**Hand-over after the visit to the store chain's buying office**

They want a portable CD radio cassette recorder for kitchens, workshops and children's rooms: one set that plays discs, plays and records cassettes, receives radio and can be carried from room to room. They expect 200,000 a year.

What they asked for:
- **Size:** at most 550 wide, 280 deep and 175 mm high with the handle down. At most 5 kg with cells.
- **Power:** 230 V through a loose two-pole lead (IEC 60320 C7), at most 25 W; also R20 cells, which they sell beside it. At least 1.5 W per channel on fresh cells.
- **Tape:** IEC 60094-7 cassettes at 47.6 mm/s within 2%. A C60 winds in under four minutes. The tape stops by itself at the end of play and record. A cassette with its tab broken out can't be recorded over. No key needs more than 15 N.
- **Disc:** 120 mm discs. The laser must stay dark while a user can reach the disc.
- **Radio:** FM 87.5 to 108 MHz, AM 530 to 1,700 kHz.
- **Carrying:** one hand, with 50 mm of room under the grip. The handle must take one and a half times the weight.
- **Opening:** disc and cassette compartments open by themselves at a press.
- **Use:** dry rooms, no rain.

**Cost:** it has to leave our factory at 34 euros or less. They would rather lose refinements than go over.

**Our side:** we are a plastics moulder with an assembly hall. We can't make motors, optics or loudspeakers. The line works by hand with screwdrivers, so the only settings allowed are the tape head's angle and the radio's alignment.

**Design reasoning**

**What the brief loads**

The carrying case is the weight limit, 5 kg × 9.81 × 1.5 = 74 N, so I design the handle for 80 N. The tape keys have 15 N each to share between return springs, latch and friction. The bought heavy items are settled early: six R20 cells at 135 g, a 480 g transformer and two 210 g loudspeakers make 1.7 kg.

That decides the cabinet. Its skin is about 0.45 m². In 9 mm particle board it weighs 2.8 kg and leaves 0.5 kg for everything else. In 2.5 mm polystyrene it weighs 1.2 kg.

**Six cells, and where they lie**

With 3.2 ohm loudspeakers and 0.4 V lost in a diode against reversed cells, six cells give at most (8.6 / 2)² / (2 × 3.2) = 2.9 W per channel before the amplifier's own loss. Four cells give 1.2 W at most, which fails.

One row of six is 369 mm long, and the back is only 366 mm wide. Two rows of three need a bay 198 mm long, low in the back. A spring presses each row with about 18 N, over four times the weight of its three cells.

**Speakers beside the tape, disc on top**

The cassette door reaches 92 mm up. A 100 mm loudspeaker above it would end at 192 mm, over the height limit. So the loudspeakers flank the door: two 161 mm grilles and a 157 mm door, with gaps, give 498 mm.

A disc drawer in the front needs a tray and another motor. A lid on top needs a spring and a catch, so the cost aim picks the lid. The tape keys stand in front of it, straight above the deck, so each key pushes a steel slide down without levers.

The transformer sits at the left rear and the AM ferrite bar on the right, about 300 mm apart, to keep hum out of the radio.

**A handle that frames the lid**

The handle pivots beside the disc well and folds back round the lid. Upright, its grip is 64 mm above the lid. Each pivot pin is 8 mm across with a 3.6 mm core and carries 40 N about 5 mm out: 200 N mm / 48 mm³ = 4 MPa, low for ABS.

The price is that the lid opens only with the handle folded. The folded handle also passes the aerial rod by about 1 mm, and the aerial's foot is cranked by 3 mm to get that.

**One motor for the whole deck**

A second motor would simplify winding, but the cost aim rules it out. One governed 2,400 rpm motor drives the flywheel from a 7 mm pulley. With a 0.6 mm belt on a 49.5 mm flywheel, the 2.5 mm capstan draws 2,400 × 7.6 / 50.1 × π × 2.5 / 60 = 47.7 mm/s.

A second belt turns a felt clutch with a 17-tooth pinion. In play and fast forward the pinion drives the take-up reel through an idler; in rewind its arm swings 2.4 mm over to the supply reel. The clutch spring presses with 2.1 N. At a felt friction of 0.3 that gives 2.1 × 0.3 × 5.75 = 3.6 N mm, or 6.4 N mm at the reel. The reel can wind at 266 rpm, and a C60 needs about 790 turns, so about three minutes. One clutch has to serve both as play and as winding torque.

**Keys that latch and free each other**

Each slide moves 6.8 mm. A sideways bar latches four of the six keys. Play, Record, Rewind and Forward push it aside with a barb and are held 6 mm down; Stop pushes it clear. Pause has its own heart-shaped track and comes up at the second press.

Play needs a stronger spring than the rest, because it also lifts the pinch roller off the capstan. That takes about 3 N, and the common return spring gives 2.1 N at rest. Record takes Play down with it, so it has a softer spring of its own, with half the common one's force.

Stop has two jobs. With a key latched it frees that key; with none latched it goes right down and releases the door. A feeler at the cassette's tab swings a block under the Record key's erase head when the tab is missing. At the end of play or record the taut tape lifts a finger, and a cam on the capstan then kicks the finger's arm against the latch bar.

**Disc and tuning**

The CD drive is bought complete and hangs on four rubber mounts under the well. A lug on the lid reaches through the well's floor and closes the laser's switch only when the lid is shut. The lid's torsion spring gives about 140 N mm against roughly 45 N mm of lid weight.

For tuning, a cord and pointer would mean threading by hand. Instead a 90 mm drum sits straight on the capacitor's shaft, carries the scale and stands through the top as a thumb wheel. It turns 176 degrees, between stops on its front bearing plate.

**Materials and processes at 200,000 a year**

- **Shells, disc well and battery lid:** moulded polystyrene, the cheaper plastic, with cored bosses and about 0.6 to 1 degree of draft. The front shell's hollow posts reach 70 mm back, so 13 mm screws join the halves.
- **Handle, door, lid, keys, knobs and deck frame:** moulded ABS.
- **Gears, latch bar, arms and reels:** moulded acetal, which runs on steel pins without oil.
- **Key slides:** stamped from 1.2 mm galvanised strip, with holes larger than the sheet is thick.
- **Grilles:** 0.6 mm steel, drawn, pierced and painted; six tabs each go through the baffle and are bent over.
- **Flywheel:** die-cast zinc, its belt track turned true to the bore.
- **Bought:** loudspeakers, motor, heads, CD drive, transformer, inlet, switches, aerial, belts and screws.

**Putting it together**

The rear shell takes the cell contacts, transformer, inlet and power board. Then come the tuner board, drum, drum plate and handle; the disc well slides in from the front and closes the handle's bearings. The main board and knobs follow. The tape deck is built separately and screwed to the finished front. Six screws join the halves; aerial, cells and battery lid come last.

**Check against the brief**

- **Size:** met, 498 × 247 × 156 mm, over grilles and aerial foot.
- **Mass:** met, about 4.1 kg with cells.
- **Mains power:** not shown against 25 W. The transformer delivers up to 20 VA, and its own losses come on top; the set's full load and those losses have to be worked out before release.
- **1.5 W per channel on cells:** to be tested; the ceiling is 2.9 W.
- **Tape speed:** to be tested; 47.7 mm/s at the motor's rated speed, but the spread of its governor comes on top.
- **C60 under four minutes:** to be tested; about three worked out.
- **Stop at tape end:** to be tested. In record the flywheel's energy is all used if friction reaches an estimated 0.2, so the latch bar needs grease, which the assembly order doesn't have yet; if that isn't enough, the flywheel must be heavier. Winding has no automatic stop; the clutch slips.
- **Tab protection:** met; the block stops the erase head within 1 mm, and the Record slide reaches its switch only at 4.4 mm.
- **15 N per key:** to be tested for Record. It takes Play down with it, and with the common return spring the two springs alone would need 5.2 + 10.4 = 15.6 N; about 17 N with friction. Its own spring, of 0.35 mm wire, gives 0.23 N/mm × 11.3 mm = 2.6 N at full press. That makes 2.6 + 10.4 = 13 N, or about 14.4 N with the same friction; whether the press stays under 15 N and the softer spring still lifts the key has to be tested. The other keys stay at an estimated 13 N or less.
- **Disc and dark laser:** met; 2.5 mm of room round the disc, and the laser's switch opens when the lid's front edge has risen about 3 mm. The CD circuit's pin-outs and filter values still need checking against data sheets.
- **FM:** to be tested; worked out as 87 to 108 MHz. **AM:** missed at the top, about 1,640 kHz. Before release it needs a tuning capacitor with a wider swing, (1,700 / 530)² = 10.3 to 1 with strays counted, and coils to match; that may raise its price. Still to be worked out are the capacitor's sections, the coils' windings and how aerial and oscillator keep in step over the band; the model has neither this capacitor nor its coils.
- **Hand room:** met, 64 mm. **Handle load:** to be tested at 80 N.
- **Self-opening:** met by the door, 35 degrees, where its spring still has 60 − 35 = 25 degrees of winding left, with a second press if a tape key was latched. To be tested for the lid, 65 degrees, because its spring must also pull the clamp's magnet off the turntable, with about (140 − 45) / 64 = 1.5 N to spare there; if the magnet holds harder, the spring must be stronger or the magnet weaker. Neither has a damper.
- **Settings:** met, head angle and radio alignment only.
- **34 euros:** not costed; bought parts, moulding and assembly have to be priced before release. The single motor and clutch, the tuning drum, polystyrene shells and missing dampers serve it.

One more trade-off: a rib on the front shell keeps the Pause pin in its track, so Pause can be tried only with the deck screwed in.

design.py (build123d, millimetres) builds the pieces and their assembly, and ends with product, the parts list, where each made piece names the folder of its shop programs. Its other words: bodies: what moves as one, the first standing still; joins: how the copies of a body hold; joints: a tree, each at 0 in the pose drawn; stops: copies that meet at the end of a range; couples: gears, screws, belts and cables; followers: pushed along until they touch; springs: their two ends; cables: drawn only; order: each copy with the way it comes from, and how far; show: about six seconds of the product at work; bends: pressed aside as the other moves; limbs: a latch, tab or flap that bends as part of its piece; carries: the load of its use; yearly: how many are made in a year; spec: the ratings, loads, sizes and flows of such a product. Part 1 of 4:

FILE: design.py
from functools import cache
from math import acos, asin, atan2, cos, degrees, hypot, pi, radians, sin, tan

from build123d import *


# Pieces that face the front are drawn in x, z and w, the distance in front of the cabinet's seam.
FRONT, FLIP = Plane.XZ.location, Rot(180, 0, 0)
FROM_TOP = Plane((0, 0, 0), x_dir=(1, 0, 0), z_dir=(0, 1, 0))
FROM_SIDE = Plane((0, 0, 0), x_dir=(0, 0, -1), z_dir=(1, 0, 0))
WALL, THIN, BOARD = 2.5, 2.2, 1.6
PILOT, CLEAR, SMALL_PILOT, SMALL_CLEAR = 2.3, 3.2, 1.7, 2.4  # for tapping screws of 2.9 and 2.2

# Cabinet. Rows: w, half width, bottom, top, corner radius
ARCH = 4500
FRONT_ROWS = [(0, 249, 3, 144, 54), (8, 248.7, 3.2, 143.7, 54), (16, 248.2, 3.5, 143.25, 54), (23, 246.9, 4.1, 142, 54), (32, 242, 6, 137, 52), (40, 234, 10.5, 126.5, 47), (45, 225, 16, 115, 40)]
REAR_ROWS = [(0, 249, 3, 144, 54), (-20, 248.1, 3.3, 143.7, 52.7), (-45, 246.5, 3.7, 143.3, 51), (-90, 241, 4.4, 142.5, 46), (-130, 229, 5.1, 140.5, 41), (-160, 207, 6, 135, 38), (-181, 183, 7, 127, 35)]
BACK, BAFFLE, BAND, POST_END = REAR_ROWS[-1][0], 20, 42, -50
BAFFLE_BACK, BAND_BACK = BAFFLE - WALL, BAND - WALL
CABINET_SCREWS = [(s * x, z) for s in (-1, 1) for x, z in ((215, 60), (90, 53.5), (97, 108))]
REAR_FEET = [(-140, 130), (140, 130)]

# Speakers and grilles
SPEAKERS, SPEAKER_EARS = [(-157, 73.5), (157, 73.5)], [(x, z) for x in (-42, 42) for z in (-42, 42)]
SPEAKER_SCREWS = [(x + a, z + b) for x, z in SPEAKERS for a, b in SPEAKER_EARS]
GRILLE_CORNERS = [(82.5, 8, 30), (243.5, 13, 53), (243.5, 134, 53), (84, 139.5, 50)]
GRILLE_SHEET, GRILLE_CROWN = 0.6, (135, 73.5, 55)
GRILLE_TABS = [(side, at) for side in range(4) for at in ((143.5, 181.5), (73.5,))[side % 2]]  # side of the outline, and x or z
TAB_WIDTH, TAB_BEND, TAB_FOOT, DRAW_FOOT = 6, 0.4, 3, BAFFLE - 7
MESH_HOLE, MESH_PITCH = 2.8, 5

# Cassette door; its holder takes an IEC 60094-7 cassette, 100.4 x 63.8 x 12, tape edge up
DOOR_HALF, DOOR_TOP, DOOR_FACE, DOOR_SWING = 78.6, 91.8, 51, 35
DOOR_WINDOW = [(-53, 42, 14), (53, 42, 14), (53, 70, 3), (-53, 70, 3)]
WINDOW_TICKS = [(x, 51) for x in (-27, -17, -7)]  # show how much tape is left
DOOR_PIVOT, DOOR_PIN, DOOR_LUG, DOOR_SPRING_X = (15, 30), 5, 59.5, 65
HOLDER_HALF, HOLDER_BACK, HOLDER_FRONT, HOLDER_TAIL = 50.8, 17.4, 33, (12, 8)
DOOR_SCREWS = [(x, z) for x in (-57.5, 57.5) for z in (49, 75)]

# Display band. CD keys: left, right, bottom, top
LCD, DISPLAY_WINDOW = (-53, 104), (-79, 27.5, 94.5, 114)
CD_KEYS = [(-19.5, -0.3, 99, 105), (1.3, 20.5, 99, 105), (29.3, 53.4, 96, 113.5), (54, 78.1, 96, 113.5)]
KEY_BAR_Z, KEY_BACK, DISPLAY_W, TACT_STROKE, LCD_PINS = 118.5, 36.5, 32.1, 0.25, 6.3
TACTS = [((x0 + x1) / 2, 102) for x0, x1, *_ in CD_KEYS]
DISPLAY_SCREWS, KEY_BAR_SCREWS = [(-70, 104), (-32, 104), (24.8, 104), (73, 125)], [(-20, 121.5), (62, 121.5)]

# Top: controls, handle, aerial
CONTROL_Y, VOLUME_X, TONE_X, FUNCTION_X, PHONES_X, LAMP_X = 36, -177, -146, -120, -201, -132
SHAFT_SEAT, SHAFT_TOP, LEVER_PIVOT, PHONES_TOP = 125, 135, 116, 139
VENTS = [-196 + 5.5 * k for k in range(14)]
BACK_VENTS = [(-174 + 5.5 * k, 62) for k in range(3)]  # let air in beside the transformer
NOTCH, DECK_TOP = 111, 143
HANDLE_PIVOT, HANDLE_PIN, HANDLE_DEPTH = (73, 134), 8, 15
HANDLE_OUTER, HANDLE_INNER, HANDLE_GRIP, HANDLE_SHOULDER, HANDLE_TOP = 108, 97.5, 86, 94, 111
SCOOP_DEPTH, SCOOP_R, SCOOP_SLOPE = 3.2, 520, 15  # the hollow along the grip's lower edge
AERIAL_CRANK = 3  # the step in the aerial's foot keeps the rod behind the folded handle
AERIAL, AERIAL_RISE, AERIAL_LENGTH = (165, 4 + AERIAL_CRANK - BACK, 117), 16, 360
AERIAL_SCREW = (AERIAL[0], AERIAL[2] - 25)

# Tuning
DRUM, WHEEL_R, SCALE_R, WHEEL_Y, WHEEL_WIDTH, TUNER_W = (164, 98.5), 45, 37, 27, 8, -70
DIAL_Y = 45
DRUM_SCREWS, DRUM_PLATE_W, JOURNAL = [(214, 95), (DRUM[0], 24)], -WHEEL_Y + 0.4, 11
DRUM_PEG, DRUM_PEG_R, DRUM_PEG_ANGLE, DRUM_TURN = 4, 33, 135, 88
DIAL = Plane((DRUM[0], 140.3, -DIAL_Y), x_dir=(1, -0.036, 0), z_dir=(0.036, 1, -0.016))
DIAL_WINDOW = [(-37, -28, 4), (37, -28, 4), (19, 27, 5), (-33, 27, 5)]

# Bay for six IEC R20 cells, boards and supply
CELL_D, CELL_L, CELL_W, CELL_ROWS = 34, 61.5, -160.5, (36, 71)
BAY_HALF, BAY_Z, BAY_FLOOR, CONTACT = 99, (18.5, 88.5), -143, 1
BATTERY_LID, LID_TABS, LID_CATCHES = (-104, 104, 15, 100), (-70, 0, 70), (-55, 55)
MAIN_W, MAIN_SCREWS = -46, [(-180, 92), (-198, 36), (-65, 35), (-65, 72), (65, 35), (65, 72)]
TUNER_SCREWS = [(132, 108), (190, 84), (150, 54)]
BOARD_POSTS = [(p, MAIN_W - BOARD) for p in MAIN_SCREWS] + [(p, TUNER_W - BOARD) for p in TUNER_SCREWS] + [(p, DRUM_PLATE_W) for p in DRUM_SCREWS]
POWER_W, POWER_SCREWS = -130, [(-38, 54), (38, 54)]
TRANSFORMER, INLET, MOUNT_W = (-135, 78), (-135, 28), BACK + 12
TRANSFORMER_EARS, INLET_EARS, CORE = [(0, -36), (0, 36)], [(-17, 0), (17, 0)], (48, 57)
SUPPLY_SCREWS = [(x + a, z + b) for (x, z), ears in ((TRANSFORMER, TRANSFORMER_EARS), (INLET, INLET_EARS)) for a, b in ears]
AMPLIFIER, AMPLIFIER_HOLE, SINK_LENGTH, SINK_HEIGHT, SINK_DEPTH, SINK_WALL, SINK_HOLES = (-160, 42), 14, 60, 16, 23, 3, (-20, 20)
SINK = (AMPLIFIER[0], AMPLIFIER[1] - SINK_HEIGHT / 2)
FERRITE = (162, 43)
WELL_SCREWS = [(-50, 115.5), (50, 115.5)]

# CD section, drawn in x, y and z
WELL_FLOOR, WELL_HALF, LID_HALF, LID_FRONT, LID_REAR, LID_TOP, LID_CROWN = 124, 97, 85, 18, 154, 156, 400
WELL_UNDER = WELL_FLOOR - THIN
LID_PIVOT, LID_SWING, LID_SKIRT, LID_LUG, HINGE_PIN = (144, 139), 65, 135.4, 65, (3, 35)
LID_LUG_EDGE = [(140, 137), (150.5, 110.5)]
DISC, DISC_Z = (0, 80), 131  # IEC 60908 disc: 120 x 1.2, hole 15
DRIVE_Z, DRIVE_MOUNTS = 113, [(x, y) for x in (-66, 22) for y in (-24, 24)]
MOUNTS = [(DISC[0] + x, DISC[1] + y) for x, y in DRIVE_MOUNTS]
RING_Z, RING_EARS = 138, [(-26, 0), (26, 0)]
LID_SWITCH = Pos(24.5 - LID_LUG, LID_REAR - 2.05, WELL_UNDER - 4) * Rot(0, 180, 0)
RING_SCREWS = [(DISC[0] + x, DISC[1] + y) for x, y in RING_EARS]
BUTTON_X, BUTTON_HALF, BUTTON_FRONT = 63.5, 14.5, -20
BUTTON_PIVOT, BUTTON_SWING, BUTTON_FLOOR, BUTTON_SPRING_Y, CATCH_Z = (18.5, 119), 7.5, 113, 7.2, 136

# Tape keys: x, width
TAPE_KEYS = {"Pause": (-57.75, 16), "Stop": (-41.25, 16), "Forward": (-24.75, 16), "Rewind": (-8.25, 16), "Play": (10, 19.5), "Record": (26.25, 12)}
KEY_X = {name: x for name, (x, _) in TAPE_KEYS.items()}
KEY_TOP, KEY_DEPTH, KEY_NOTCH = 150, 16, (-66.4, 32.9)
KEY_BOTTOM, RECORD_BOTTOM, KEY_FLANGE = 134, 136.2, 1.5

# Tape deck, drawn in u (right), v (up) and w (forward) from the point between the reels
DECK_Z, DECK_W = 46, 6
DECK = FRONT * Pos(0, DECK_Z, DECK_W)
DECK_SCREWS = [(u, v) for u in (-68, 68) for v in (-20, 38)]
PLATE, RAIL, COVER = -2, -3.9, -5.5  # levels behind the frame's face
STEEL, SLIDE_BACK, STROKE, LATCHED = 1.2, -5.3, 6.8, 6
SLIDE_W, SLIDE_R = SLIDE_BACK + STEEL / 2, 0.3
KEY_Y = -DECK_W - SLIDE_W
TAIL_END, TAIL_V, SEAT_V, SPRING_L, PEG_V, GUIDE_V, FRAME_TOP, TANG_V = 42, 41, 44, 16, 65, 77, 80, 100
LATCH_V, LATCH_START, LATCH_PAD, LATCH_TRAVEL = 67, -43, 37.5, 4.1
NOSE, WAIST, LIP, PEAK = 2.6, 4.6, 5.8, 6.4
STOP_PEG, PRONG = (4.8, PEG_V + 1.5), 5.4  # tip of the stop key's latch peg, and edge of the prong that passes beside it while no key is latched
COVER_SCREWS = [(-56.5, 30), (-50.5, 73.5), (33.5, 52), (0.5, 76)]
HOOK_U, HOOK_V = -43, 24
CARRIERS = {name: [(u, v) for v in heights] for name, u, heights in (("Pause", -65.25, (52.3, 61)), ("Play", 2, (47.5, 57)), ("Record", 18.6, (47.5, 57)))}  # screws through the slides
ERASE_U, HEAD_V, AZIMUTH, HEAD_EAR = 24, 38, (-9, 50.5), (9, 50.5)
BASE_FACE, BASE_PADS, HOLD_DOWN = 2.2, [(-30.5, 43.6), (10.5, 43.6), (-4.5, 77)], (-4.5, 58)
MOTOR_SWITCH, RECORD_SWITCH, PLUNGER_TIP, PLUNGER_STROKE = (58.9, 44), (49.5, 37.5), 17, 2.5
STOP_SWITCH = (LATCH_PAD + 1.9 + PLUNGER_TIP, 74.5)  # breaks the motor's circuit while the stop key holds the latch bar right over
DECK_SWITCHES = [Pos(*p, PLATE) * Rot(0, 0, turn) * FLIP for p, turn in ((MOTOR_SWITCH, 90), (RECORD_SWITCH, 180), (STOP_SWITCH, 180))]
MODULE, REEL_TEETH, IDLER_TEETH, PINION_TEETH = 0.6, 30, 20, 17
TAKE_UP, SUPPLY, GUIDE_PINS = (-21.25, 0), (21.25, 0), [(-14, 28.5), (14, 28.5)]  # IEC 60094-7
IDLER = (TAKE_UP[0] + MODULE * (REEL_TEETH + IDLER_TEETH) / 2, 0)
CLUTCH = (IDLER[0] + MODULE * (IDLER_TEETH + PINION_TEETH) / 2, 0)
SWING_PIVOT, SWING_PEG, SWING_ANCHOR = (CLUTCH[0], 26), (KEY_X["Rewind"] - 2.45, 10.5), (19, 29)
THROW = SUPPLY[0] - MODULE * (REEL_TEETH + PINION_TEETH) / 2 - CLUTCH[0] + 0.1  # 0.1 more than the gears ask, against the bearings' play
SWING = degrees(asin(THROW / SWING_PIVOT[1]))
INTERLOCK = (9.4, 5)  # corner of the swing arm's lug, which in rewind lies under the play slide's foot
CAPSTAN, MOTOR, MOTOR_EARS = (-24, 30.25), (-30, -16), [(-22, 0), (22, 0)]
MOTOR_SCREWS = [(MOTOR[0] + u, MOTOR[1] + v) for u, v in MOTOR_EARS]
SHAFT, TIGHT, KNURLED, RUNNING, AXLE_L, PIVOT_L = 2.5, 2.42, 2.48, 2.72, 16, 22
MOTOR_PULLEY, FLYWHEEL, FLYWHEEL_PULLEY, CLUTCH_PULLEY, BELT = 7, 49.5, 26, 20, 0.6  # 2400 rpm gives 47.6 mm/s at the capstan
CASSETTE, CASSETTE_FLOOR, TAPE_W = (100.4, 63.8, 12), -28.7, 18  # IEC 60094-7

# The pinch arm is drawn about its pivot, along x. Its spring presses the roller on the capstan; the head base lifts it by a peg, and so does the pause arm
PINCH_PIVOT, PINCH_D, PINCH_ANCHOR = (-40, 40.5), 13, (-46, 51)
PINCHED = (CAPSTAN[0] - PINCH_PIVOT[0], CAPSTAN[1] + (SHAFT + PINCH_D) / 2 - PINCH_PIVOT[1])
PINCH_R, PINCH_LIFT = hypot(*PINCHED), -degrees(atan2(PINCHED[1], PINCHED[0]))
PINCH_ARM = Pos(*PINCH_PIVOT) * Rot(0, 0, PINCH_LIFT)
PINCH_PEG, LIFT_PEG, PAUSE_PEG, PINCH_LEG, YOKE = 3.5, (15.6, 3.9), (-12.5, 0), 25, (12, 14.1, 21.9, 23.8)

# Pause: a pin on a springy stem runs round a heart-shaped island on the frame, and so stays down at one press and comes up at the next
PAUSE_PIN, PAUSE_ROOT, PAUSE_HELD, PAUSE_GAP, PAUSE_LEG, PAUSE_W = (-67, 8), 31, 5.4, 1.2, (-62, -56.5), (1.9, 3.7)
PAWL_ROOT, PAWL_STEM = (TAKE_UP[0] - 12.2, -11), 1.3
HEART = [[(-0.8, 1.2), (-0.6, 0.8), (3.6, 4.4), (3.6, 5.6), (3.2, 5.6), (1.5, 4.6), (0.7, 5.9), (0.3, 5.9)], [(2.1, 6.6), (2.1, 8.6), (0.9, 8.6), (0.9, 8), (1.8, 6.6)]]  # left of the pin, and below it

# Auto-stop: at its end the tape pulls taut and lifts the sensor's finger. The cam on the capstan then catches the sensor's pawl and kicks the latch bar
SENSOR_PIVOT, SENSOR_SWING, SENSOR_W, SENSOR_FINGER, SENSOR_PAWL = (-3.5, 44.5), 13.3, (4.6, 7), (-12.8, 36.4), (-18.7, 34.6)
TRIP_R, TRIP_PEG = 5, (-17.3, -14.7, 55, 58)

# Record blocker: where the cassette's tab is broken out its feeler rises, and its head swings under the erase head
BLOCKER_PIVOT, BLOCKER_SWING, BLOCKER_PEG, BLOCKER_ANCHOR, FEELER_U, BLOCKER_STEM = (26, -21), 7, (33.5, -12), (39, -21), 43, 31.5

# Coil springs: wire, outside diameter, active coils, free and fitted length
COILS = {"return": (0.4, 4.5, 8, 20.5, SPRING_L), "play": (0.5, 4.5, 13, 23.2, SPRING_L), "record": (0.35, 4.5, 9, 20.5, SPRING_L), "clutch": (0.4, 6.7, 4, 16.8, 8.5), "reel": (0.25, 4.1, 3, 5.1, 3.5), "azimuth": (0.5, 4.2, 2.5, 5.6, 4),
         "cell": (1, 12, 4, 21, 2 * (BAY_HALF - CONTACT) - 3 * CELL_L)}


def leg_past(pivot, peg, offset):
    """Direction and length of a spring's leg that bears on a peg; the peg's centre lies offset to the left of that direction."""
    u, v = peg[0] - pivot[0], peg[1] - pivot[1]
    return degrees(atan2(v, u) - asin(offset / hypot(u, v))), hypot(u, v) + 1


def leg_onto(height, length, offset):
    """Direction and length of a spring's leg whose tip bears on a face at that height above the coil."""
    return degrees(asin(height / hypot(length, offset)) - atan2(offset, length)), length


# Torsion springs, whose legs spread: wire, coil radius, turns, preload in degrees, first leg, second leg. Door and lid have no dampers
TORSION = {"door": (0.7, 3.2, 4, 60, leg_onto(BAFFLE + 0.35 - DOOR_PIVOT[1], 26, -3.2), leg_onto(DOOR_FACE - THIN - 0.35 - DOOR_PIVOT[1], 34, 3.2)),
           "lid": (1.1, 3, 8, 88, leg_onto(WELL_FLOOR + 0.55 - LID_PIVOT[1], 26, -3), leg_onto(4.45, 24, 3)),
           "pinch": (0.7, 2.6, 6, 115, (PINCH_LIFT + PINCH_LEG, 7.5), leg_past(PINCH_PIVOT, PINCH_ANCHOR, 5.04)),
           "sensor": (0.3, 3.1, 4, 55, leg_past(SENSOR_PIVOT, HEAD_EAR, -5.6), leg_past(SENSOR_PIVOT, (SENSOR_FINGER[0] + 0.9, SENSOR_PIVOT[1] + 1.3), 3.25)),
           "blocker": (0.4, 3.1, 4, 55, leg_past(BLOCKER_PIVOT, BLOCKER_ANCHOR, -4.75), leg_past(BLOCKER_PIVOT, BLOCKER_PEG, 4.75)),
           "swing": (0.7, 3.2, 3, 58, leg_past(SWING_PIVOT, CLUTCH, -6.35), leg_past(SWING_PIVOT, SWING_ANCHOR, 5.05))}
LID_SPRING_X = 78.5


def poly(*points, r=0):
    """A face through the points; a third number, or r, rounds the corner."""
    face = Face(Wire.make_polygon([p[:2] for p in points]))
    for p in points:
        if radius := p[2] if len(p) > 2 else r:
            face = face.fillet_2d(radius, [face.vertices().sort_by_distance(p[:2])[0]])
    return face


def rect(x0, x1, y0, y1, r=0):
    (x0, x1), (y0, y1) = sorted((x0, x1)), sorted((y0, y1))
    return poly((x0, y0), (x1, y0), (x1, y1), (x0, y1), r=r)


def square(width, height, x=0, y=0, r=0):
    return rect(x - width / 2, x + width / 2, y - height / 2, y + height / 2, r)


def disc(d, x=0, y=0):
    return Face(Wire.make_circle(d / 2, Plane((x, y, 0))))


def discs(d, centres):
    return [disc(d, *c) for c in centres]


def band(a, da, b, db):
    """The outline that a belt takes round two circles."""
    along = degrees(atan2(b[1] - a[1], b[0] - a[0]))
    side = degrees(acos((da - db) / 2 / hypot(b[0] - a[0], b[1] - a[1])))
    on = lambda c, d, angle: turned((c[0] + d / 2, c[1]), along + angle, c)
    first = Edge.make_three_point_arc(on(a, da, side), on(a, da, 180), on(a, da, -side))
    second = Edge.make_three_point_arc(on(b, db, -side), on(b, db, 0), on(b, db, side))
    return Face(Wire([first, Edge.make_line(first @ 1, second @ 0), second, Edge.make_line(second @ 1, first @ 0)]))


def grown(corners, by):
    """A four-cornered outline, listed from its lower left corner, made larger all round."""
    return poly(*[(x + sx * by, y + sy * by, r + by) for (x, y, r), (sx, sy) in zip(corners, ((-1, -1), (1, -1), (1, 1), (-1, 1)))])


def both(face):
    return [face, face.mirror(Plane.YZ)]


def around(face, count):
    return [face.rotate(Axis.Z, 360 * k / count) for k in range(count)]


def turned(point, angle, about=(0, 0)):
    x, y, a = point[0] - about[0], point[1] - about[1], radians(angle)
    return about[0] + x * cos(a) - y * sin(a), about[1] + x * sin(a) + y * cos(a)


def prisms(faces, a, b, draft=0, on=Plane.XY):
    """Extrusions from level a to level b, which narrow toward b by the draft."""
    way, solids = Vector(0, 0, b - a), []
    for face in faces if isinstance(faces, list) else [faces]:
        face = Pos(0, 0, a) * (face if face.normal_at().dot(way) > 0 else -face)
        solids.append(on * (Solid.extrude_taper(face, way, draft) if draft else Solid.extrude(face, way)))
    return solids


def pad(*args, **words):
    add(prisms(*args, **words))


def pocket(*args, **words):
    add(prisms(*args, **words), mode=Mode.SUBTRACT)


def pilot(d, centres, a, b, on=Plane.XY):
    """Cored holes for tapping screws, open at level a."""
    pocket(discs(d + abs(b - a) / 100, centres), a, b, 0.55, on)


def trim(*args, **words):
    add(prisms(*args, **words), mode=Mode.INTERSECT)


def spun(*points, at=(0, 0)):
    """A solid of revolution from (radius, height) points."""
    return Pos(*at) * Solid.revolve(Plane.XZ * poly(*points), 360, Axis.Z)


def gear(teeth, backlash=0.1):
    """A 20 degree involute gear with a tooth on +x."""
    pitch, pressure = MODULE * teeth / 2, radians(20)
    base, root, tip = pitch * cos(pressure), pitch - 1.25 * MODULE, pitch + MODULE
    roll = lambda r: tan(acos(min(base / r, 1))) - acos(min(base / r, 1))
    half = lambda r: degrees((pi * MODULE - backlash) / 4 / pitch + roll(pitch) - roll(r))
    edges = []
    for k in range(teeth):
        up, down, next_up = ([turned((r, 0), 360 * n / teeth + s * half(r)) for r in (root, pitch, tip)] for n, s in ((k, -1), (k, 1), (k + 1, -1)))
        edges += [Edge.make_three_point_arc(*up), Edge.make_line(up[2], down[2]), Edge.make_three_point_arc(*down[::-1]), Edge.make_line(down[0], next_up[0])]
    return Face(Wire(edges))


# Cabinet

def oval(half, z0, z1, r):
    """The cabinet's section: arched above and below, with round ends."""
    sag = half ** 2 / (2 * ARCH)
    top = Edge.make_three_point_arc((half, z1 - sag), (0, z1), (-half, z1 - sag))
    bottom = Edge.make_three_point_arc((-half, z0 + sag), (0, z0), (half, z0 + sag))
    face = Face(Wire([top, Edge.make_line(top @ 1, bottom @ 0), bottom, Edge.make_line(bottom @ 1, top @ 0)]))
    return face.fillet_2d(r, face.vertices())

def hull(rows, t):
    """The loft through the rows, t under their skin."""
    way, sections = 1 if rows[-1][0] > 0 else -1, []
    for k, (w, half, z0, z1, r) in enumerate(rows):
        a, b = rows[max(k - 1, 0)], rows[min(k + 1, len(rows) - 1)]
        side, low, high = (t * hypot(1, (b[i] - a[i]) / (b[0] - a[0])) for i in (1, 2, 3))
        sections.append(Pos(0, 0, w - way * (t > 0 and k == 0)) * oval(half - side, z0 + low, z1 - high, r - min(low, high)).outer_wire())
    body = Solid.make_loft(sections)
    return body.cut(*prisms(square(600, 400), rows[-1][0] - way * t, way * 300)) if t else body


def seam_band(outer, inner):
    """A strip along the seam at both ends of the cabinet, between two depths under the skin."""
    _, half, z0, z1, r = FRONT_ROWS[0]
    big, small = (oval(half - t, z0 + t, z1 - t, r - t) for t in (outer, inner))
    return list(big.cut(small, square(2 * NOTCH + 20 - 2 * inner, 400)).faces())

@cache
def front_form(t):
    """The front shell's outside with the seats of grilles, door and display, t under the skin."""
    with BuildPart() as form:
        add(hull(FRONT_ROWS, t))
        pocket(both(grown(GRILLE_CORNERS, t + 0.7)), 60, BAFFLE - t, 1)
        pocket(rect(-DOOR_HALF - 1 - t, DOOR_HALF + 1 + t, -10, DOOR_TOP + 1 + t), 60, BAFFLE - t, 0.6)
        pocket(rect(-95, 95, 85 - t, 115 + t), 46, BAND - t, 1)
    return form.part


def post_cores(t, top):
    """The hollows of the front shell's screw posts, t larger all round, from w = top."""
    tip = POST_END + 15 - t
    return [spun((0, top), (3.3 + t, top), (2.5 + t, tip), (0, tip), at=p) for p in CABINET_SCREWS]


def front_windows():
    """Openings that the core forms from behind: for the holder with its tails and pins, and for the keys on top."""
    z, w = DOOR_PIVOT
    stop = turned((z + HOLDER_TAIL[0] - 0.22, HOLDER_TAIL[1]), DOOR_SWING, DOOR_PIVOT)[0]
    right = [(57, 11), (57, stop), (54, stop), (54, 43), (63, 43), (63, 97)]
    slot = band((z, w), DOOR_PIN + 0.4, (z, BAFFLE_BACK - 4), DOOR_PIN + 0.8)
    return [*prisms(poly(*right, *[(-x, y) for x, y in right[::-1]]), BAFFLE_BACK - 0.5, BAFFLE + 0.5),
            *prisms(rect(-63, 63, 88, 97), BAFFLE_BACK - 0.5, BAND_BACK, 0.6),
            *prisms(slot, -74, 74, on=Plane.YZ),
            *prisms(rect(KEY_NOTCH[0] - 0.1, KEY_NOTCH[1] + 0.1, 134, 150), -1, KEY_DEPTH / 2 - KEY_Y + 0.6, 0.6),
            *prisms(square(2 * BUTTON_HALF + 1.6, 16, BUTTON_X, 142), -1, 2 - BUTTON_FRONT, 0.6)]


def key_holes():
    pairs = (CD_KEYS[:2], CD_KEYS[2:])
    return [grown([(a[0], a[2], 2.5), (b[1], a[2], 2.5), (b[1], a[3], 0.5), (a[0], a[3], 0.5)], 0.4) for a, b in pairs]


def tab_places():
    """Where the right grille's tabs leave its rim; x points inward."""
    for side, at in GRILLE_TABS:
        a, b = (Vector(GRILLE_CORNERS[k % 4][:2]) for k in (side, side + 1))
        share = (at - a.X) / (b.X - a.X) if side % 2 == 0 else (at - a.Y) / (b.Y - a.Y)
        yield Pos(a + (b - a) * share) * Rot(0, 0, 90 + degrees(atan2(b.Y - a.Y, b.X - a.X))) * Pos((BAFFLE - DRAW_FOOT) * tan(radians(1)), 0)


def make_front_shell():
    z, w = DOOR_PIVOT
    deck_screws = [(u, DECK_Z + v) for u, v in DECK_SCREWS]
    with BuildPart() as shell:
        add(front_form(0))
        pad(both(poly((158, 0), (198, 0), (212, 11), (158, 8), r=0.6)), 0, 17, 0.6)  # feet
        add(front_form(WALL), mode=Mode.SUBTRACT)
        pocket(both(poly((160.5, 2.2), (197, 2.2), (201, 6), (160.5, 4.4))), 0, 14, 0.6)
        pad(seam_band(1.35, 2.4), 0, -2.5)
        add(post_cores(1.8, BAFFLE - 1))
        add(post_cores(0, BAFFLE + 0.5), mode=Mode.SUBTRACT)
        pad(discs(7.2, CABINET_SCREWS), POST_END + 14, POST_END, 1)
        pad(discs(7, deck_screws), BAFFLE_BACK + 1, DECK_W, 1)
        pad(square(2, 24, PAUSE_PIN[0] - 1, DECK_Z + PAUSE_PIN[1] + 4), BAFFLE_BACK + 1, DECK_W + PAUSE_W[1] + 0.3, 0.6)  # keeps the pause pin in its track
        pad(discs(5, DISPLAY_SCREWS[:3]), BAND_BACK + 1, DISPLAY_W, 1)
        pad(disc(5, *DISPLAY_SCREWS[3]), 38.5, DISPLAY_W, 1)
        pad(discs(6.5, SPEAKER_SCREWS), BAFFLE - 1, BAFFLE + 9, 1)
        pad(both(square(3.4, 10.4, DOOR_LUG, z)), BAFFLE - 1, w + 5, 0.6)
        add(front_windows(), mode=Mode.SUBTRACT)
        pocket(discs(92, SPEAKERS), BAFFLE_BACK - 1, BAFFLE + 1)
        pocket([square(14, 14, *LCD), *key_holes()], BAND_BACK - 0.1, BAND + 1)
        pocket([slot for place in tab_places() for slot in both(place * rect(-0.3, GRILLE_SHEET + TAB_BEND, -TAB_WIDTH / 2 - 0.3, TAB_WIDTH / 2 + 0.3))], BAFFLE_BACK - 0.1, BAFFLE + 0.1)
        pilot(PILOT, CABINET_SCREWS, POST_END, POST_END + 16)
        pilot(PILOT, deck_screws, DECK_W, BAFFLE_BACK)
        pilot(PILOT, SPEAKER_SCREWS, BAFFLE_BACK, BAFFLE + 7.5)
        pilot(SMALL_PILOT, DISPLAY_SCREWS, DISPLAY_W, DISPLAY_W + 5.5)
    return shell.part


def tunnel(at, end, t):
    """The screw tunnel from the back to w = end, t under its skin."""
    floor, r = end - 0.8 * (WALL - t), 4.6 + 0.8 * t
    return spun((0, floor), (r, floor), (r + (floor - BACK + 5) * tan(radians(0.7)), BACK - 5), (0, BACK - 5), at=at)


@cache
def rear_form(t):
    """The rear shell's outside with the notch for the CD section, the cell bay and the screw tunnels, t under the skin."""
    x0, x1, z0, z1 = BATTERY_LID
    with BuildPart() as form:
        add(hull(REAR_ROWS, t))
        pocket(rect(-NOTCH - 2 - t, NOTCH + 2 + t, WELL_UNDER - 2 - t, 170), BACK - 4, 2, 0.6)
        pocket(rect(-BAY_HALF - 0.5 - t, BAY_HALF + 0.5 + t, BAY_Z[0] - 0.4 - t, BAY_Z[1] + 0.4 + t), BACK - 1, BAY_FLOOR + t, 0.6)
        pocket(rect(x0 - 0.3 - t, x1 + 0.3 + t, z0 - 0.3 - t, z1 + 0.3 + t, 3 + t), BACK - 1, BACK + 2 + t, 1)
        add([tunnel(p, POST_END, t) for p in CABINET_SCREWS] + [tunnel(p, end - 10, t) for p, end in BOARD_POSTS], mode=Mode.SUBTRACT)
    return form.part


def handle_slot(play):
    """The slot in which the handle's pin and the well's rail slide in from the front."""
    return band(HANDLE_PIVOT, HANDLE_PIN + 2 * play, (-5, HANDLE_PIVOT[1]), HANDLE_PIN + 1.6 + 2 * play)


def rear_windows():
    """Openings that the core forms from the front: under the well, the handle's slots, and where the battery lid hooks in."""
    _, _, z0, z1 = BATTERY_LID
    hooks = [rect(x - 5.4, x + 5.4, z0 - 3.2, z0 + 2.6) for x in LID_TABS] + [rect(x - 6.4, x + 6.4, z1 - 8.4, z1 + 3.2) for x in LID_CATCHES]
    return [*prisms(rect(-107, 107, 115, 126), 1, BACK + WALL, 0.6), *prisms(handle_slot(0.15), -NOTCH - 6, NOTCH + 6, on=FROM_SIDE), *prisms(hooks, BACK + 5, BACK + WALL)]


def top_openings():
    """Openings and seats that the slides form from above."""
    y = CONTROL_Y
    holes = [disc(11, VOLUME_X, y), disc(10.4, TONE_X, y), disc(6.8, PHONES_X, y), disc(3.4, LAMP_X, y + 6), square(9.6, 20, FUNCTION_X, y, 1)]
    vents = [rect(x - 1, x + 1, 76, 122, 0.9) for x in VENTS]
    dial = [rect(-24.5, 24.5, WHEEL_Y - DIAL_Y - 6.5, -8, 2), rect(-12, 12, -9, 16, 2)]
    groove = prisms(rect(-188, -116, 54.2, 55.8), 146, 130, 0.6, FROM_TOP)[0].cut(*prisms(disc(2 * ARCH, 0, 142.5 - ARCH), -60, -50))
    return [groove, *prisms(holes + vents, 146, 130, 0.6, FROM_TOP), *prisms(dial, 3, -5, 1, DIAL), *prisms(grown(DIAL_WINDOW, 0.3), 3, -0.8, 1, DIAL)]


def rear_ribs():
    """A cradle that the transformer is screwed down in, whose sides also screen the inlet from the back vents; and webs that tie the drum plate's posts to the walls."""
    (x, z), half = TRANSFORMER, CORE[0] / 2 + 0.2
    (x0, z0), (x1, z1) = DRUM_SCREWS
    seat = [square(2 * half + 2, 1.8, x, z + dz) for dz in (2 - CORE[1] / 2, 0, CORE[1] / 2 - 2)] + [square(1.8, 2 * TRANSFORMER_EARS[1][1], x, z)]
    sides = [rect(x + s * half, x + s * (half + 1.8), INLET[1] - 8, z + CORE[1] / 2) for s in (-1, 1)]
    webs = [rect(x0 + 5, 260, z0 - 1.8, z0 + 1.8), rect(x1 - 1.8, x1 + 1.8, -5, z1 - 5)]
    return prisms(seat, BACK + 1, MOUNT_W, 0.6) + prisms(sides, BACK + 1, MOUNT_W + 14, 0.6) + prisms(webs, BACK + 5, DRUM_PLATE_W - 12, 0.52)


def back_openings():
    """Openings that the cavity forms from behind: for the battery lid's tabs and catches, and the seat that keeps the aerial's foot from turning."""
    _, _, z0, z1 = BATTERY_LID
    hooks = [rect(x - 5.4, x + 5.4, z0 - 0.25, z0 + 2.6) for x in LID_TABS] + [rect(x - 6.4, x + 6.4, z1 - 8.4, z1 + 0.25) for x in LID_CATCHES]
    return [*prisms(hooks, BACK + 1, BACK + 5), *prisms(disc(CLEAR, *AERIAL_SCREW), BACK, BACK + 2), *prisms(square(7.2, 14.4, *AERIAL_SCREW), BACK - 1, BACK + 1)]


def make_rear_shell():
    tags = [square(CONTACT + 0.05, 4.1, s * (BAY_HALF - CONTACT / 2), z) for s in (-1, 1) for z in CELL_ROWS]
    with BuildPart() as shell:
        add(rear_form(0))
        add([FROM_TOP * spun((8.9, 12), (11.5, 12), (11.2, 0), (9.2, 0), at=p) for p in REAR_FEET])
        add(rear_form(WALL).cut(*rear_ribs()), mode=Mode.SUBTRACT)
        add([boss for p, end in BOARD_POSTS for boss in prisms(disc(7.2, *p), end - 11, end, 1)])
        pad(discs(7, SUPPLY_SCREWS + [AERIAL_SCREW]), BACK + 1, MOUNT_W, 1)
        pad(square(160, 2, 0, sum(CELL_ROWS) / 2), BAY_FLOOR + 1, BAY_FLOOR - 13.5, 0.6)  # parts the rows of cells
        pad(discs(7, POWER_SCREWS), BAY_FLOOR + 1, POWER_W - BOARD, 1)
        pocket(seam_band(1.2, 3), 0, -2.8)
        add(rear_windows() + top_openings(), mode=Mode.SUBTRACT)
        for p, end in BOARD_POSTS:
            pilot(PILOT, [p], end, end - 13)
        pocket(discs(CLEAR, CABINET_SCREWS), POST_END + 1, POST_END - 3)
        pilot(PILOT, SUPPLY_SCREWS + [AERIAL_SCREW], MOUNT_W, BACK + 2)
        pilot(PILOT, POWER_SCREWS, POWER_W - BOARD, BAY_FLOOR + 2)
        add(back_openings(), mode=Mode.SUBTRACT)
        pocket([square(2, 28, *p, 0.9) for p in BACK_VENTS], BACK - 1, BACK + WALL + 0.1)
        pocket([square(22, 14, *INLET, 4), *discs(CLEAR, WELL_SCREWS), disc(3, AERIAL_SCREW[0] - 8, AERIAL_SCREW[1])], BACK - 1, BACK + WALL + 0.1)
        pocket(tags, BAY_FLOOR - 0.1, BAY_FLOOR + 3)
    return shell.part


@cache
def grille_form(t):
    """The right grille's dome, t under its skin."""
    x, z, w = GRILLE_CROWN
    with BuildPart() as form:
        pad(grown(GRILLE_CORNERS, -t), DRAW_FOOT - t, 60, 1)
        add(Pos(x, z, w - 360) * Rot(90, 0, 0) * Solid.make_torus(185, 175 - t), mode=Mode.INTERSECT)
        fillet(form.faces().sort_by(Axis.Z)[-1].edges(), 9 - t)
    return form.part


def mesh_holes():
    field = grown(GRILLE_CORNERS, -11)
    grid = [(163 + MESH_PITCH * (i + j % 2 / 2), GRILLE_CROWN[1] + MESH_PITCH * j * sin(pi / 3)) for i in range(-20, 20) for j in range(-11, 12)]
    return [p for p in grid if field.is_inside(Vector(p))]


@cache
def grille_dome():
    with BuildPart() as dome:
        add(grille_form(0))
        add(grille_form(GRILLE_SHEET), mode=Mode.SUBTRACT)
        pocket(square(600, 400), BAFFLE, 0)
        pocket(discs(MESH_HOLE, mesh_holes()), BAFFLE, 60)
    return dome.part


@cache
def make_right_grille(bent=True):
    """Its tabs go straight through slots in the baffle, and are then bent flat behind it."""
    t, toe = GRILLE_SHEET, GRILLE_SHEET + TAB_BEND + TAB_FOOT
    tab = poly((0, BAFFLE), (0, BAFFLE_BACK - t, TAB_BEND + t), (toe, BAFFLE_BACK - t), (toe, BAFFLE_BACK), (t, BAFFLE_BACK, TAB_BEND), (t, BAFFLE))
    tab = tab if bent else rect(0, t, BAFFLE - tab.area / t, BAFFLE)
    with BuildPart() as grille:
        add(grille_dome())
        add([place * prisms(tab, -TAB_WIDTH / 2, TAB_WIDTH / 2, on=Plane.XZ)[0] for place in tab_places()])
    return grille.part


def make_left_grille():
    return make_right_grille().mirror(Plane.YZ)


def door_form(t):
    """The door's skin, t under its face: a bevel on top, and a chin that curves under the set."""
    section = poly((DOOR_TOP + 3 - t, 28), (DOOR_TOP + 3 - t, DOOR_FACE - 11 - t), (DOOR_TOP - 5 - t * 0.5, DOOR_FACE - t, 3 - t), (9.5 + t * 0.8, DOOR_FACE - t, 26 - t), (4.2 + t, 28))
    return prisms(section, -120, 120, on=Plane.YZ)


def make_cassette_door():
    rib = poly((24, DOOR_FACE - 1.5), (24, DECK_W + 22.7), (62, DECK_W + 22.7), (82, DOOR_FACE - 1.5))  # keeps the cassette on the holder's lips
    with BuildPart() as door:
        add(door_form(0))
        add(door_form(THIN), mode=Mode.SUBTRACT)
        trim(rect(-DOOR_HALF, DOOR_HALF, -5, DOOR_TOP), 31, 60, 0.6)
        add([blade & prisms(rib, -50, 50, on=Plane.YZ)[0] for blade in prisms(both(rect(44, 45.8, 30, 82)), DOOR_FACE - 1.5, DECK_W + 22, 0.6)])
        pad(discs(5.2, DOOR_SCREWS), DOOR_FACE - 1.5, HOLDER_FRONT, 0.6)
        pad(square(1.4, 12, DOOR_SPRING_X + 5, 41), DOOR_FACE - 1.5, DOOR_FACE - 10, 0.6)  # guides the door spring's leg
        add(prisms(square(1.5, 8, DOOR_SPRING_X + 9.2, DOOR_PIVOT[0]), DOOR_FACE, DOOR_PIVOT[1] + 1.2, 0.6)[0] & door_form(1)[0])  # keeps its coil on the pin
        pocket(grown(DOOR_WINDOW, 0.2), DOOR_FACE + 1, DOOR_FACE - 1, 1)
        pocket(rect(-40, 40, 48, 64, 7), DOOR_FACE, DOOR_FACE - 3)
        pilot(SMALL_PILOT, DOOR_SCREWS, HOLDER_FRONT, DOOR_FACE - 4)
    return door.part


def cassette_room():
    return prisms(rect(-HOLDER_HALF - 0.15, HOLDER_HALF + 0.15, DECK_Z + CASSETTE_FLOOR - 0.15, 90), HOLDER_FRONT + 1, HOLDER_BACK + 2, 0.6)


def catch_room():
    return prisms(rect(-45, HOOK_U + 4, DECK_Z + HOOK_V - 0.7, DECK_Z + HOOK_V + 5.7), HOLDER_BACK + 3, DECK_W + 4.6, 0.6)


def make_cassette_holder():
    (z, w), side, catch = DOOR_PIVOT, HOLDER_HALF + 2.4, DECK_Z + HOOK_V
    with BuildPart() as holder:
        pad(rect(-side, side, z, 80), w, HOLDER_BACK, 0.6)
        pad([rect(-side, side, z, 80), *both(rect(side - 2, 56.2, z - 3.2, z + HOLDER_TAIL[0])), *[square(9, 9, *p, 1) for p in DOOR_SCREWS]], w, HOLDER_FRONT)
        pad(both(rect(side - 1, 56.2, z - 3.2, z + HOLDER_TAIL[0])), w, HOLDER_TAIL[1], 0.6)  # tails that stop the open door
        pad(disc(DOOR_PIN, z, w), -73, 73, on=Plane.YZ)
        add(cassette_room(), mode=Mode.SUBTRACT)
        pocket(rect(-45, 45, 22, 90), HOLDER_BACK - 1, HOLDER_BACK + 3)
        pad(rect(-49.5, -44.5, catch, catch + 5), HOLDER_BACK + 1, DECK_W + 2, 0.6)
        pad(rect(-46, HOOK_U + 3.5, catch + 0.1, catch + 4.9), DECK_W + 2, DECK_W + 4.6)  # the stop slide's hook holds this bar
        add(catch_room(), mode=Mode.SUBTRACT)
        pocket(rect(FEELER_U - 2.3, FEELER_U + 3.3, z - 1, DECK_Z + CASSETTE_FLOOR + 0.3), HOLDER_BACK - 1, DECK_W + TAPE_W + 2.8, 0.6)  # for the record blocker's feeler
        pocket(discs(SMALL_CLEAR, DOOR_SCREWS), w, HOLDER_FRONT)
    return holder.part


def make_door_window():
    with BuildPart() as window:
        pad(grown(DOOR_WINDOW, 0), 0, 1.5, 1)
        pocket([square(1, 3, *p) for p in WINDOW_TICKS], 1.5, 1.2)
    return window.part


def make_display_window():
    with BuildPart() as window:
        pad(rect(*DISPLAY_WINDOW, 1), 0, 1.8, 1)
        pocket(key_holes()[0], 0, 2)
    return window.part


def make_tuning_window():
    with BuildPart() as window:
        pad(grown(DIAL_WINDOW, 0), 0, 1.5, 1)
        pocket(square(42, WHEEL_WIDTH + 2, 0, WHEEL_Y + WHEEL_WIDTH / 2 - DIAL_Y, 2), 0, 2)
        pocket(rect(-0.5, 0.5, -5, 16), 1.5, 1.2)  # index line
    return window.part


def make_cd_keys():
    with BuildPart() as keys:
        pad(rect(-24, 68, KEY_BAR_Z, KEY_BAR_Z + 6, 1), KEY_BACK, KEY_BACK + 1.2)
        pad(discs(4.8, KEY_BAR_SCREWS), KEY_BACK, DISPLAY_W, 1)
        for (x0, x1, z0, z1), (x, _) in zip(CD_KEYS, TACTS):
            ledge = poly((z0 - 1, 30), (z1 + 1, 30), (z1 + 1, BAND + 1.8), (z0 + 5.8, BAND + 2.2), (z0 + 1, BAND + 6), (z0 - 1, BAND + 6))
            add(prisms(poly((x0, z0, 2.5), (x1, z0, 2.5), (x1, z1), (x0, z1), r=0.5), KEY_BACK, BAND + 7, 1)[0] & prisms(ledge, x0 - 1, x1 + 1, on=Plane.YZ)[0])
            pad([rect(x + a - 1.2, x + a + 1.2, z1 - 0.5, KEY_BAR_Z + 1) for a in (-5, 5)], KEY_BACK, KEY_BACK + 1)  # hinges
            pocket([rect(x0 + 1.4, x - 0.8, z0 + 1.4, z1 - 1.4, 1), rect(x + 0.8, x1 - 1.4, z0 + 1.4, z1 - 1.4, 1)], KEY_BACK, BAND + 0.6, 1)
        pocket(discs(SMALL_PILOT, KEY_BAR_SCREWS), DISPLAY_W, KEY_BACK + 2)
    return keys.part

def handle_form(t):
    """The handle about its pivot, t under its skin; it is open at the back."""
    outer, inner, r = HANDLE_OUTER - t, HANDLE_INNER + t, HANDLE_DEPTH / 2
    heel = 5 if t else -r
    crown = Edge.make_three_point_arc((outer, HANDLE_SHOULDER - t), (0, HANDLE_TOP - t), (-outer, HANDLE_SHOULDER - t))
    outline = Face(Wire([crown, *Wire.make_polygon([crown @ 1, (-outer, heel), (outer, heel), crown @ 0], close=False).edges()]))
    with BuildPart() as form:
        pad(outline.fillet_2d(5 - t, outline.vertices().group_by(Axis.Y)[-1]), -r, r - t, 0.7)
        pocket(rect(-inner, inner, -40, HANDLE_GRIP + t + 0.2, 15 + t), r, -r, 0.7)
        fillet([e for e in form.faces().sort_by(Axis.Z)[-1].edges() if e.center().Y > heel + 1], 4 - t)
        pocket(disc(2 * (SCOOP_R + t), 0, SCOOP_R), -8, 30, on=Plane((0, HANDLE_GRIP, r - SCOOP_DEPTH), x_dir=(-1, 0, 0), z_dir=(0, *turned((1, 0), SCOOP_SLOPE))))
    return form.part

def make_handle():
    r = HANDLE_DEPTH / 2
    with BuildPart() as handle:
        add(handle_form(0))
        add(handle_form(THIN), mode=Mode.SUBTRACT)
        trim(poly((-6.3, -r - 1), (120, -r - 1), (120, r + 1), (0.5, r + 1), (0, r - 0.1), (-6, r - 0.3, 5.6)), -120, 120, on=Plane.YZ)
        pocket(both(rect(HANDLE_INNER + THIN, HANDLE_OUTER - THIN, -4.1, 3.2)), -r, 3, 0.7)
        add([rib & handle_form(1) for rib in prisms([rect(x - 0.8, x + 0.8, HANDLE_GRIP, HANDLE_TOP) for x in range(-72, 73, 24)], r - 1.5, 4.5 - r, 0.6)])
        for side in (-1, 1):
            pad(disc(HANDLE_PIN), side * (HANDLE_OUTER - 1), side * (NOTCH + 4.8), on=Plane.YZ)
            pocket(disc(3.6), side * (NOTCH + 4.8), side * (HANDLE_OUTER - 0.5), 0.6, Plane.YZ)
    return handle.part


def shaft_socket():
    return prisms(disc(6.16), SHAFT_SEAT, SHAFT_TOP - 3.5, 0.6) + prisms(disc(5.94), SHAFT_TOP - 3.5, SHAFT_TOP + 0.5)


def make_volume_knob():
    with BuildPart() as knob:
        add(spun((14, 141), (13.8, 143, 2), (7.5, 150.5, 12), (0, 151), (0, 149), (6.6, 148.5, 10), (11.8, 142.6), (12, 141)))
        pad(disc(9.4), 149.2, SHAFT_SEAT, 0.6)
        add(shaft_socket(), mode=Mode.SUBTRACT)
        pocket(disc(4.6), SHAFT_TOP, 148.5, 0.6)
        add(Pos(0, -12.4, 151) * Solid.make_sphere(5.3), mode=Mode.SUBTRACT)  # finger dimple
    return knob.part


def make_tone_knob():
    with BuildPart() as knob:
        add(spun((0, SHAFT_SEAT), (4.4, SHAFT_SEAT), (4.6, 142), (6.5, 142), (6.4, 143.5), (5.5, 144), (5.2, 151, 1), (0, 151)))
        pocket(around(disc(1.6, 5.6), 12), 152, 144.5, 1)  # grip
        add(shaft_socket(), mode=Mode.SUBTRACT)
        pocket(disc(4.6), SHAFT_TOP, 149, 0.6)
        pocket(rect(-0.5, 0.5, -4, 0), 151, 150.6)
    return knob.part


def make_function_knob():
    with BuildPart() as knob:
        pad(square(8.6, 5.4, r=1), 128, 147, 1)
        fillet(knob.faces().sort_by(Axis.Z)[-1].edges(), 0.5)
        pocket(square(3.94, 2), 128, SHAFT_TOP)
        pocket(square(3, 1.9), SHAFT_TOP, 145, 0.6)
    return knob.part


def make_tuning_drum():
    front, back, end = -WHEEL_Y, -WHEEL_Y - WHEEL_WIDTH, TUNER_W + 13
    ticks = [rect(SCALE_R - 0.7, SCALE_R + 1, -0.45, 0.45).rotate(Axis.Z, 9 * k) for k in range(21)]
    with BuildPart() as drum:
        add(spun((3.7, front + 2.8), (JOURNAL / 2, front + 2.8), (JOURNAL / 2, front), (WHEEL_R - 0.1, front), (WHEEL_R, back), (WHEEL_R - 2.6, back), (WHEEL_R - 2.7, front - 2), (SCALE_R + 0.2, front - 2), (SCALE_R - 0.15, end - 5),
                 (SCALE_R - 1.9, end - 5), (SCALE_R - 2.2, front - 2), (5.6, front - 2), (5.1, end), (0, end), (0, end + 6), (3.3, end + 6)))
        pocket(around(disc(1.9, WHEEL_R + 0.1), 72), front + 1, back - 1, 0.6)  # thumb grip
        pocket(around(disc(18, 21), 6), front + 1, front - 3)
        pad(disc(DRUM_PEG, *turned((DRUM_PEG_R, 0), DRUM_PEG_ANGLE)), front, front + 2.6)
        pocket(ticks[::2], end - 6, end + 14, 0.6)
        pocket(ticks[1::2], end - 6, end + 8, 0.6)
        pocket((disc(6.05) & square(4.05, 7)).face(), end, end + 4)
        pocket(disc(2.8), end, end + 7)
    return drum.part


def make_drum_plate():
    """The drum's front bearing; its upper edge stops the drum's peg at both ends of the scale."""
    posts = [(x - DRUM[0], z - DRUM[1]) for x, z in DRUM_SCREWS]
    edge = [turned((r, s * DRUM_PEG / 2), DRUM_PEG_ANGLE + s * DRUM_TURN) for s in (1, -1) for r in (DRUM_PEG_R + 5, 6)[::s]]
    with BuildPart() as plate:
        pad([poly(*edge, *posts), disc(JOURNAL + 7), *discs(11, posts)], 0, 2)
        pocket([disc(JOURNAL + 0.2), *discs(CLEAR, posts)], 0, 2)
    return plate.part


def catch_section():
    """The battery lid's U-shaped catch, in z and w."""
    z = BATTERY_LID[3]
    return poly((z - 8.1, BACK), (z - 6.5, BACK), (z - 6.3, BACK + 14, 1.5), (z - 2.9, BACK + 14, 1.5), (z - 2.6, BACK - 2), (z - 1.3, BACK - 2), (z - 1.2, BACK + 2.7),
                (z + 1, BACK + 2.7), (z + 1, BACK + 3.2), (z - 1.4, BACK + 8), (z - 1.6, BACK + 15.3, 2.8), (z - 7.7, BACK + 15.3, 2.8))


def catch_width(x):
    return prisms(square(11.6, 40, x, BATTERY_LID[3]), BACK - 2, BACK + 16, 0.6)[0]


def make_battery_lid():
    x0, x1, z0, z1 = BATTERY_LID
    tab = poly((z0, BACK + 1), (z0 + 2, BACK + 1), (z0 + 2, BACK + 4.6), (z0 - 2, BACK + 4.6), (z0 - 2, BACK + 3.2), (z0, BACK + 2.7))
    with BuildPart() as lid:
        pad(rect(x0, x1, z0, z1, 3), BACK, BACK + 2, 1)
        pad([rect(x - 0.6, x + 0.6, BAY_Z[0] + 4, BAY_Z[1] - 4) for x in range(-75, 76, 30)], BACK + 2, BACK + 3.2)
        pocket([rect(x - 6.5, x + 6.5, z1 - 6.5, z1 + 1) for x in LID_CATCHES], BACK, BACK + 2)
        for x in LID_TABS:
            pad(tab, x - 5, x + 5, on=Plane.YZ)
        for x in LID_CATCHES:
            add(prisms(catch_section(), x - 7, x + 7, on=Plane.YZ)[0] & catch_width(x))
    return lid.part


def contact_outline(rows):
    """A battery contact with a forked solder tag at each row of cells, whose barbs snap through the bay's floor; in z and w from that floor."""
    edge = [(3.5, 0, 0.5), (3.5, -11.4, 0.6), (2, -11.4, 0.6), (2, WALL + 0.1, 0.1), (2.35, WALL + 0.1, 0.1), (1.9, 7, 0.4), (0.7, 7, 0.4), (0.7, -11.4, 0.6)]
    tags = [(z + s * a, w, r) for z in rows[::-1] for s in (1, -1) for a, w, r in edge[::s]]
    return [(rows[0] - 9, 0), (rows[0] - 9, -26), (rows[-1] + 9, -26), (rows[-1] + 9, 0), *tags]


def make_cell_contact():
    with BuildPart() as contact:
        pad(poly(*contact_outline([0]), r=0.5), 0, CONTACT)
    return contact.part


def make_cell_bridge():
    with BuildPart() as contact:
        pad(poly(*contact_outline(CELL_ROWS), r=0.5), 0, CONTACT)
    return contact.part


# CD section

def dome(t):
    """The crown of the CD lid and of the cheeks beside it, t under the skin."""
    side = poly((8 + t, 100), (162 - t, 100), (162 - t, 143 - t * 0.8), (104, LID_TOP + 1 - t, 150), (52, LID_TOP + 1 - t, 80), (8 + t, 141.5 - t * 0.7))
    crown = prisms(disc(2 * (LID_CROWN - t), 0, LID_TOP - LID_CROWN), 0, -170, on=Plane.XZ)[0]
    return prisms(side, -110, 110, on=Plane.YZ)[0] & crown


def lid_outline(by, rear=0):
    return grown([(-LID_HALF, LID_FRONT, 10), (LID_HALF, LID_FRONT, 10), (LID_HALF, LID_REAR + rear, 3), (-LID_HALF, LID_REAR + rear, 3)], by)


def lid_form(t):
    return prisms(lid_outline(-t), LID_SKIRT - t / 2, 160, 1)[0] & dome(t)


def make_cd_lid():
    lug = poly(*LID_LUG_EDGE, (LID_REAR - 1, LID_LUG_EDGE[1][1]), (LID_REAR - 1, 160), (LID_LUG_EDGE[0][0], 160))
    barb = poly((LID_FRONT + 1, CATCH_Z), (LID_FRONT - 2, CATCH_Z), (LID_FRONT - 2, LID_SKIRT), (LID_FRONT + 0.4, CATCH_Z - 5), (LID_FRONT + 2, CATCH_Z - 5), (LID_FRONT + 2, CATCH_Z))
    inner = [blade & prisms(lug, -90, 90, on=Plane.YZ)[0] for blade in prisms(both(rect(LID_LUG - 1.5, LID_LUG + 1.5, 138, LID_REAR - 0.5)), 160, 108, 0.5)]
    inner += [*prisms(discs(5.2, RING_SCREWS), 160, RING_Z + 1.8, 0.6), spun((8.7, 160), (10.5, 160), (10.2, RING_Z + 5.7), (9, RING_Z + 5.7), at=DISC)]
    inner += prisms(square(14, 3, LID_SPRING_X - 6.5, LID_PIVOT[0] - 23.5), 160, LID_PIVOT[1] + 5, 0.6)  # seat of the lid spring
    with BuildPart() as lid:
        add(lid_form(0))
        add(lid_form(THIN), mode=Mode.SUBTRACT)
        add([feature & dome(1) for feature in inner])
        pad(barb, BUTTON_X - 5, BUTTON_X + 5, on=Plane.YZ)
        pilot(SMALL_PILOT, RING_SCREWS, RING_Z + 1.8, RING_Z + 15)
        pocket(disc(HINGE_PIN[0] + 0.25, *LID_PIVOT), -90, 90, on=Plane.YZ)
    return lid.part


@cache
def well_form(t):
    """The disc well's upper side, t under its skin."""
    low, shoulder = WELL_UNDER - t, HANDLE_PIVOT[0] - HANDLE_DEPTH / 2
    with BuildPart() as form:
        pad(rect(-NOTCH + 0.4 + t, NOTCH - 0.4 - t, -10, shoulder + 0.2 - t), low, DECK_TOP - t, 0.7)
        add(prisms(grown([(-WELL_HALF, 10, 4), (WELL_HALF, 10, 4), (WELL_HALF, LID_REAR + 4.4, 15), (-WELL_HALF, LID_REAR + 4.4, 15)], -t), low, 160, 0.7)[0] & dome(t))
        pocket(lid_outline(0.9 + t, 1.4), 160, WELL_FLOOR - t, 0.7)
    return form.part


def button_pocket():
    return prisms(rect(BUTTON_X - BUTTON_HALF - 0.9, BUTTON_X + BUTTON_HALF + 0.9, -5, 29.5), 150, BUTTON_FLOOR, 0.6)


def well_rails():
    return [rail & prisms(rect(-120, 120, 1, HANDLE_PIVOT[0] - HANDLE_PIN / 2 - 0.3), 129, 139, 0.6)[0]
            for side in (-1, 1) for rail in prisms(handle_slot(0), side * (NOTCH - 1.5), side * (NOTCH + 2.5), on=Plane.YZ)]
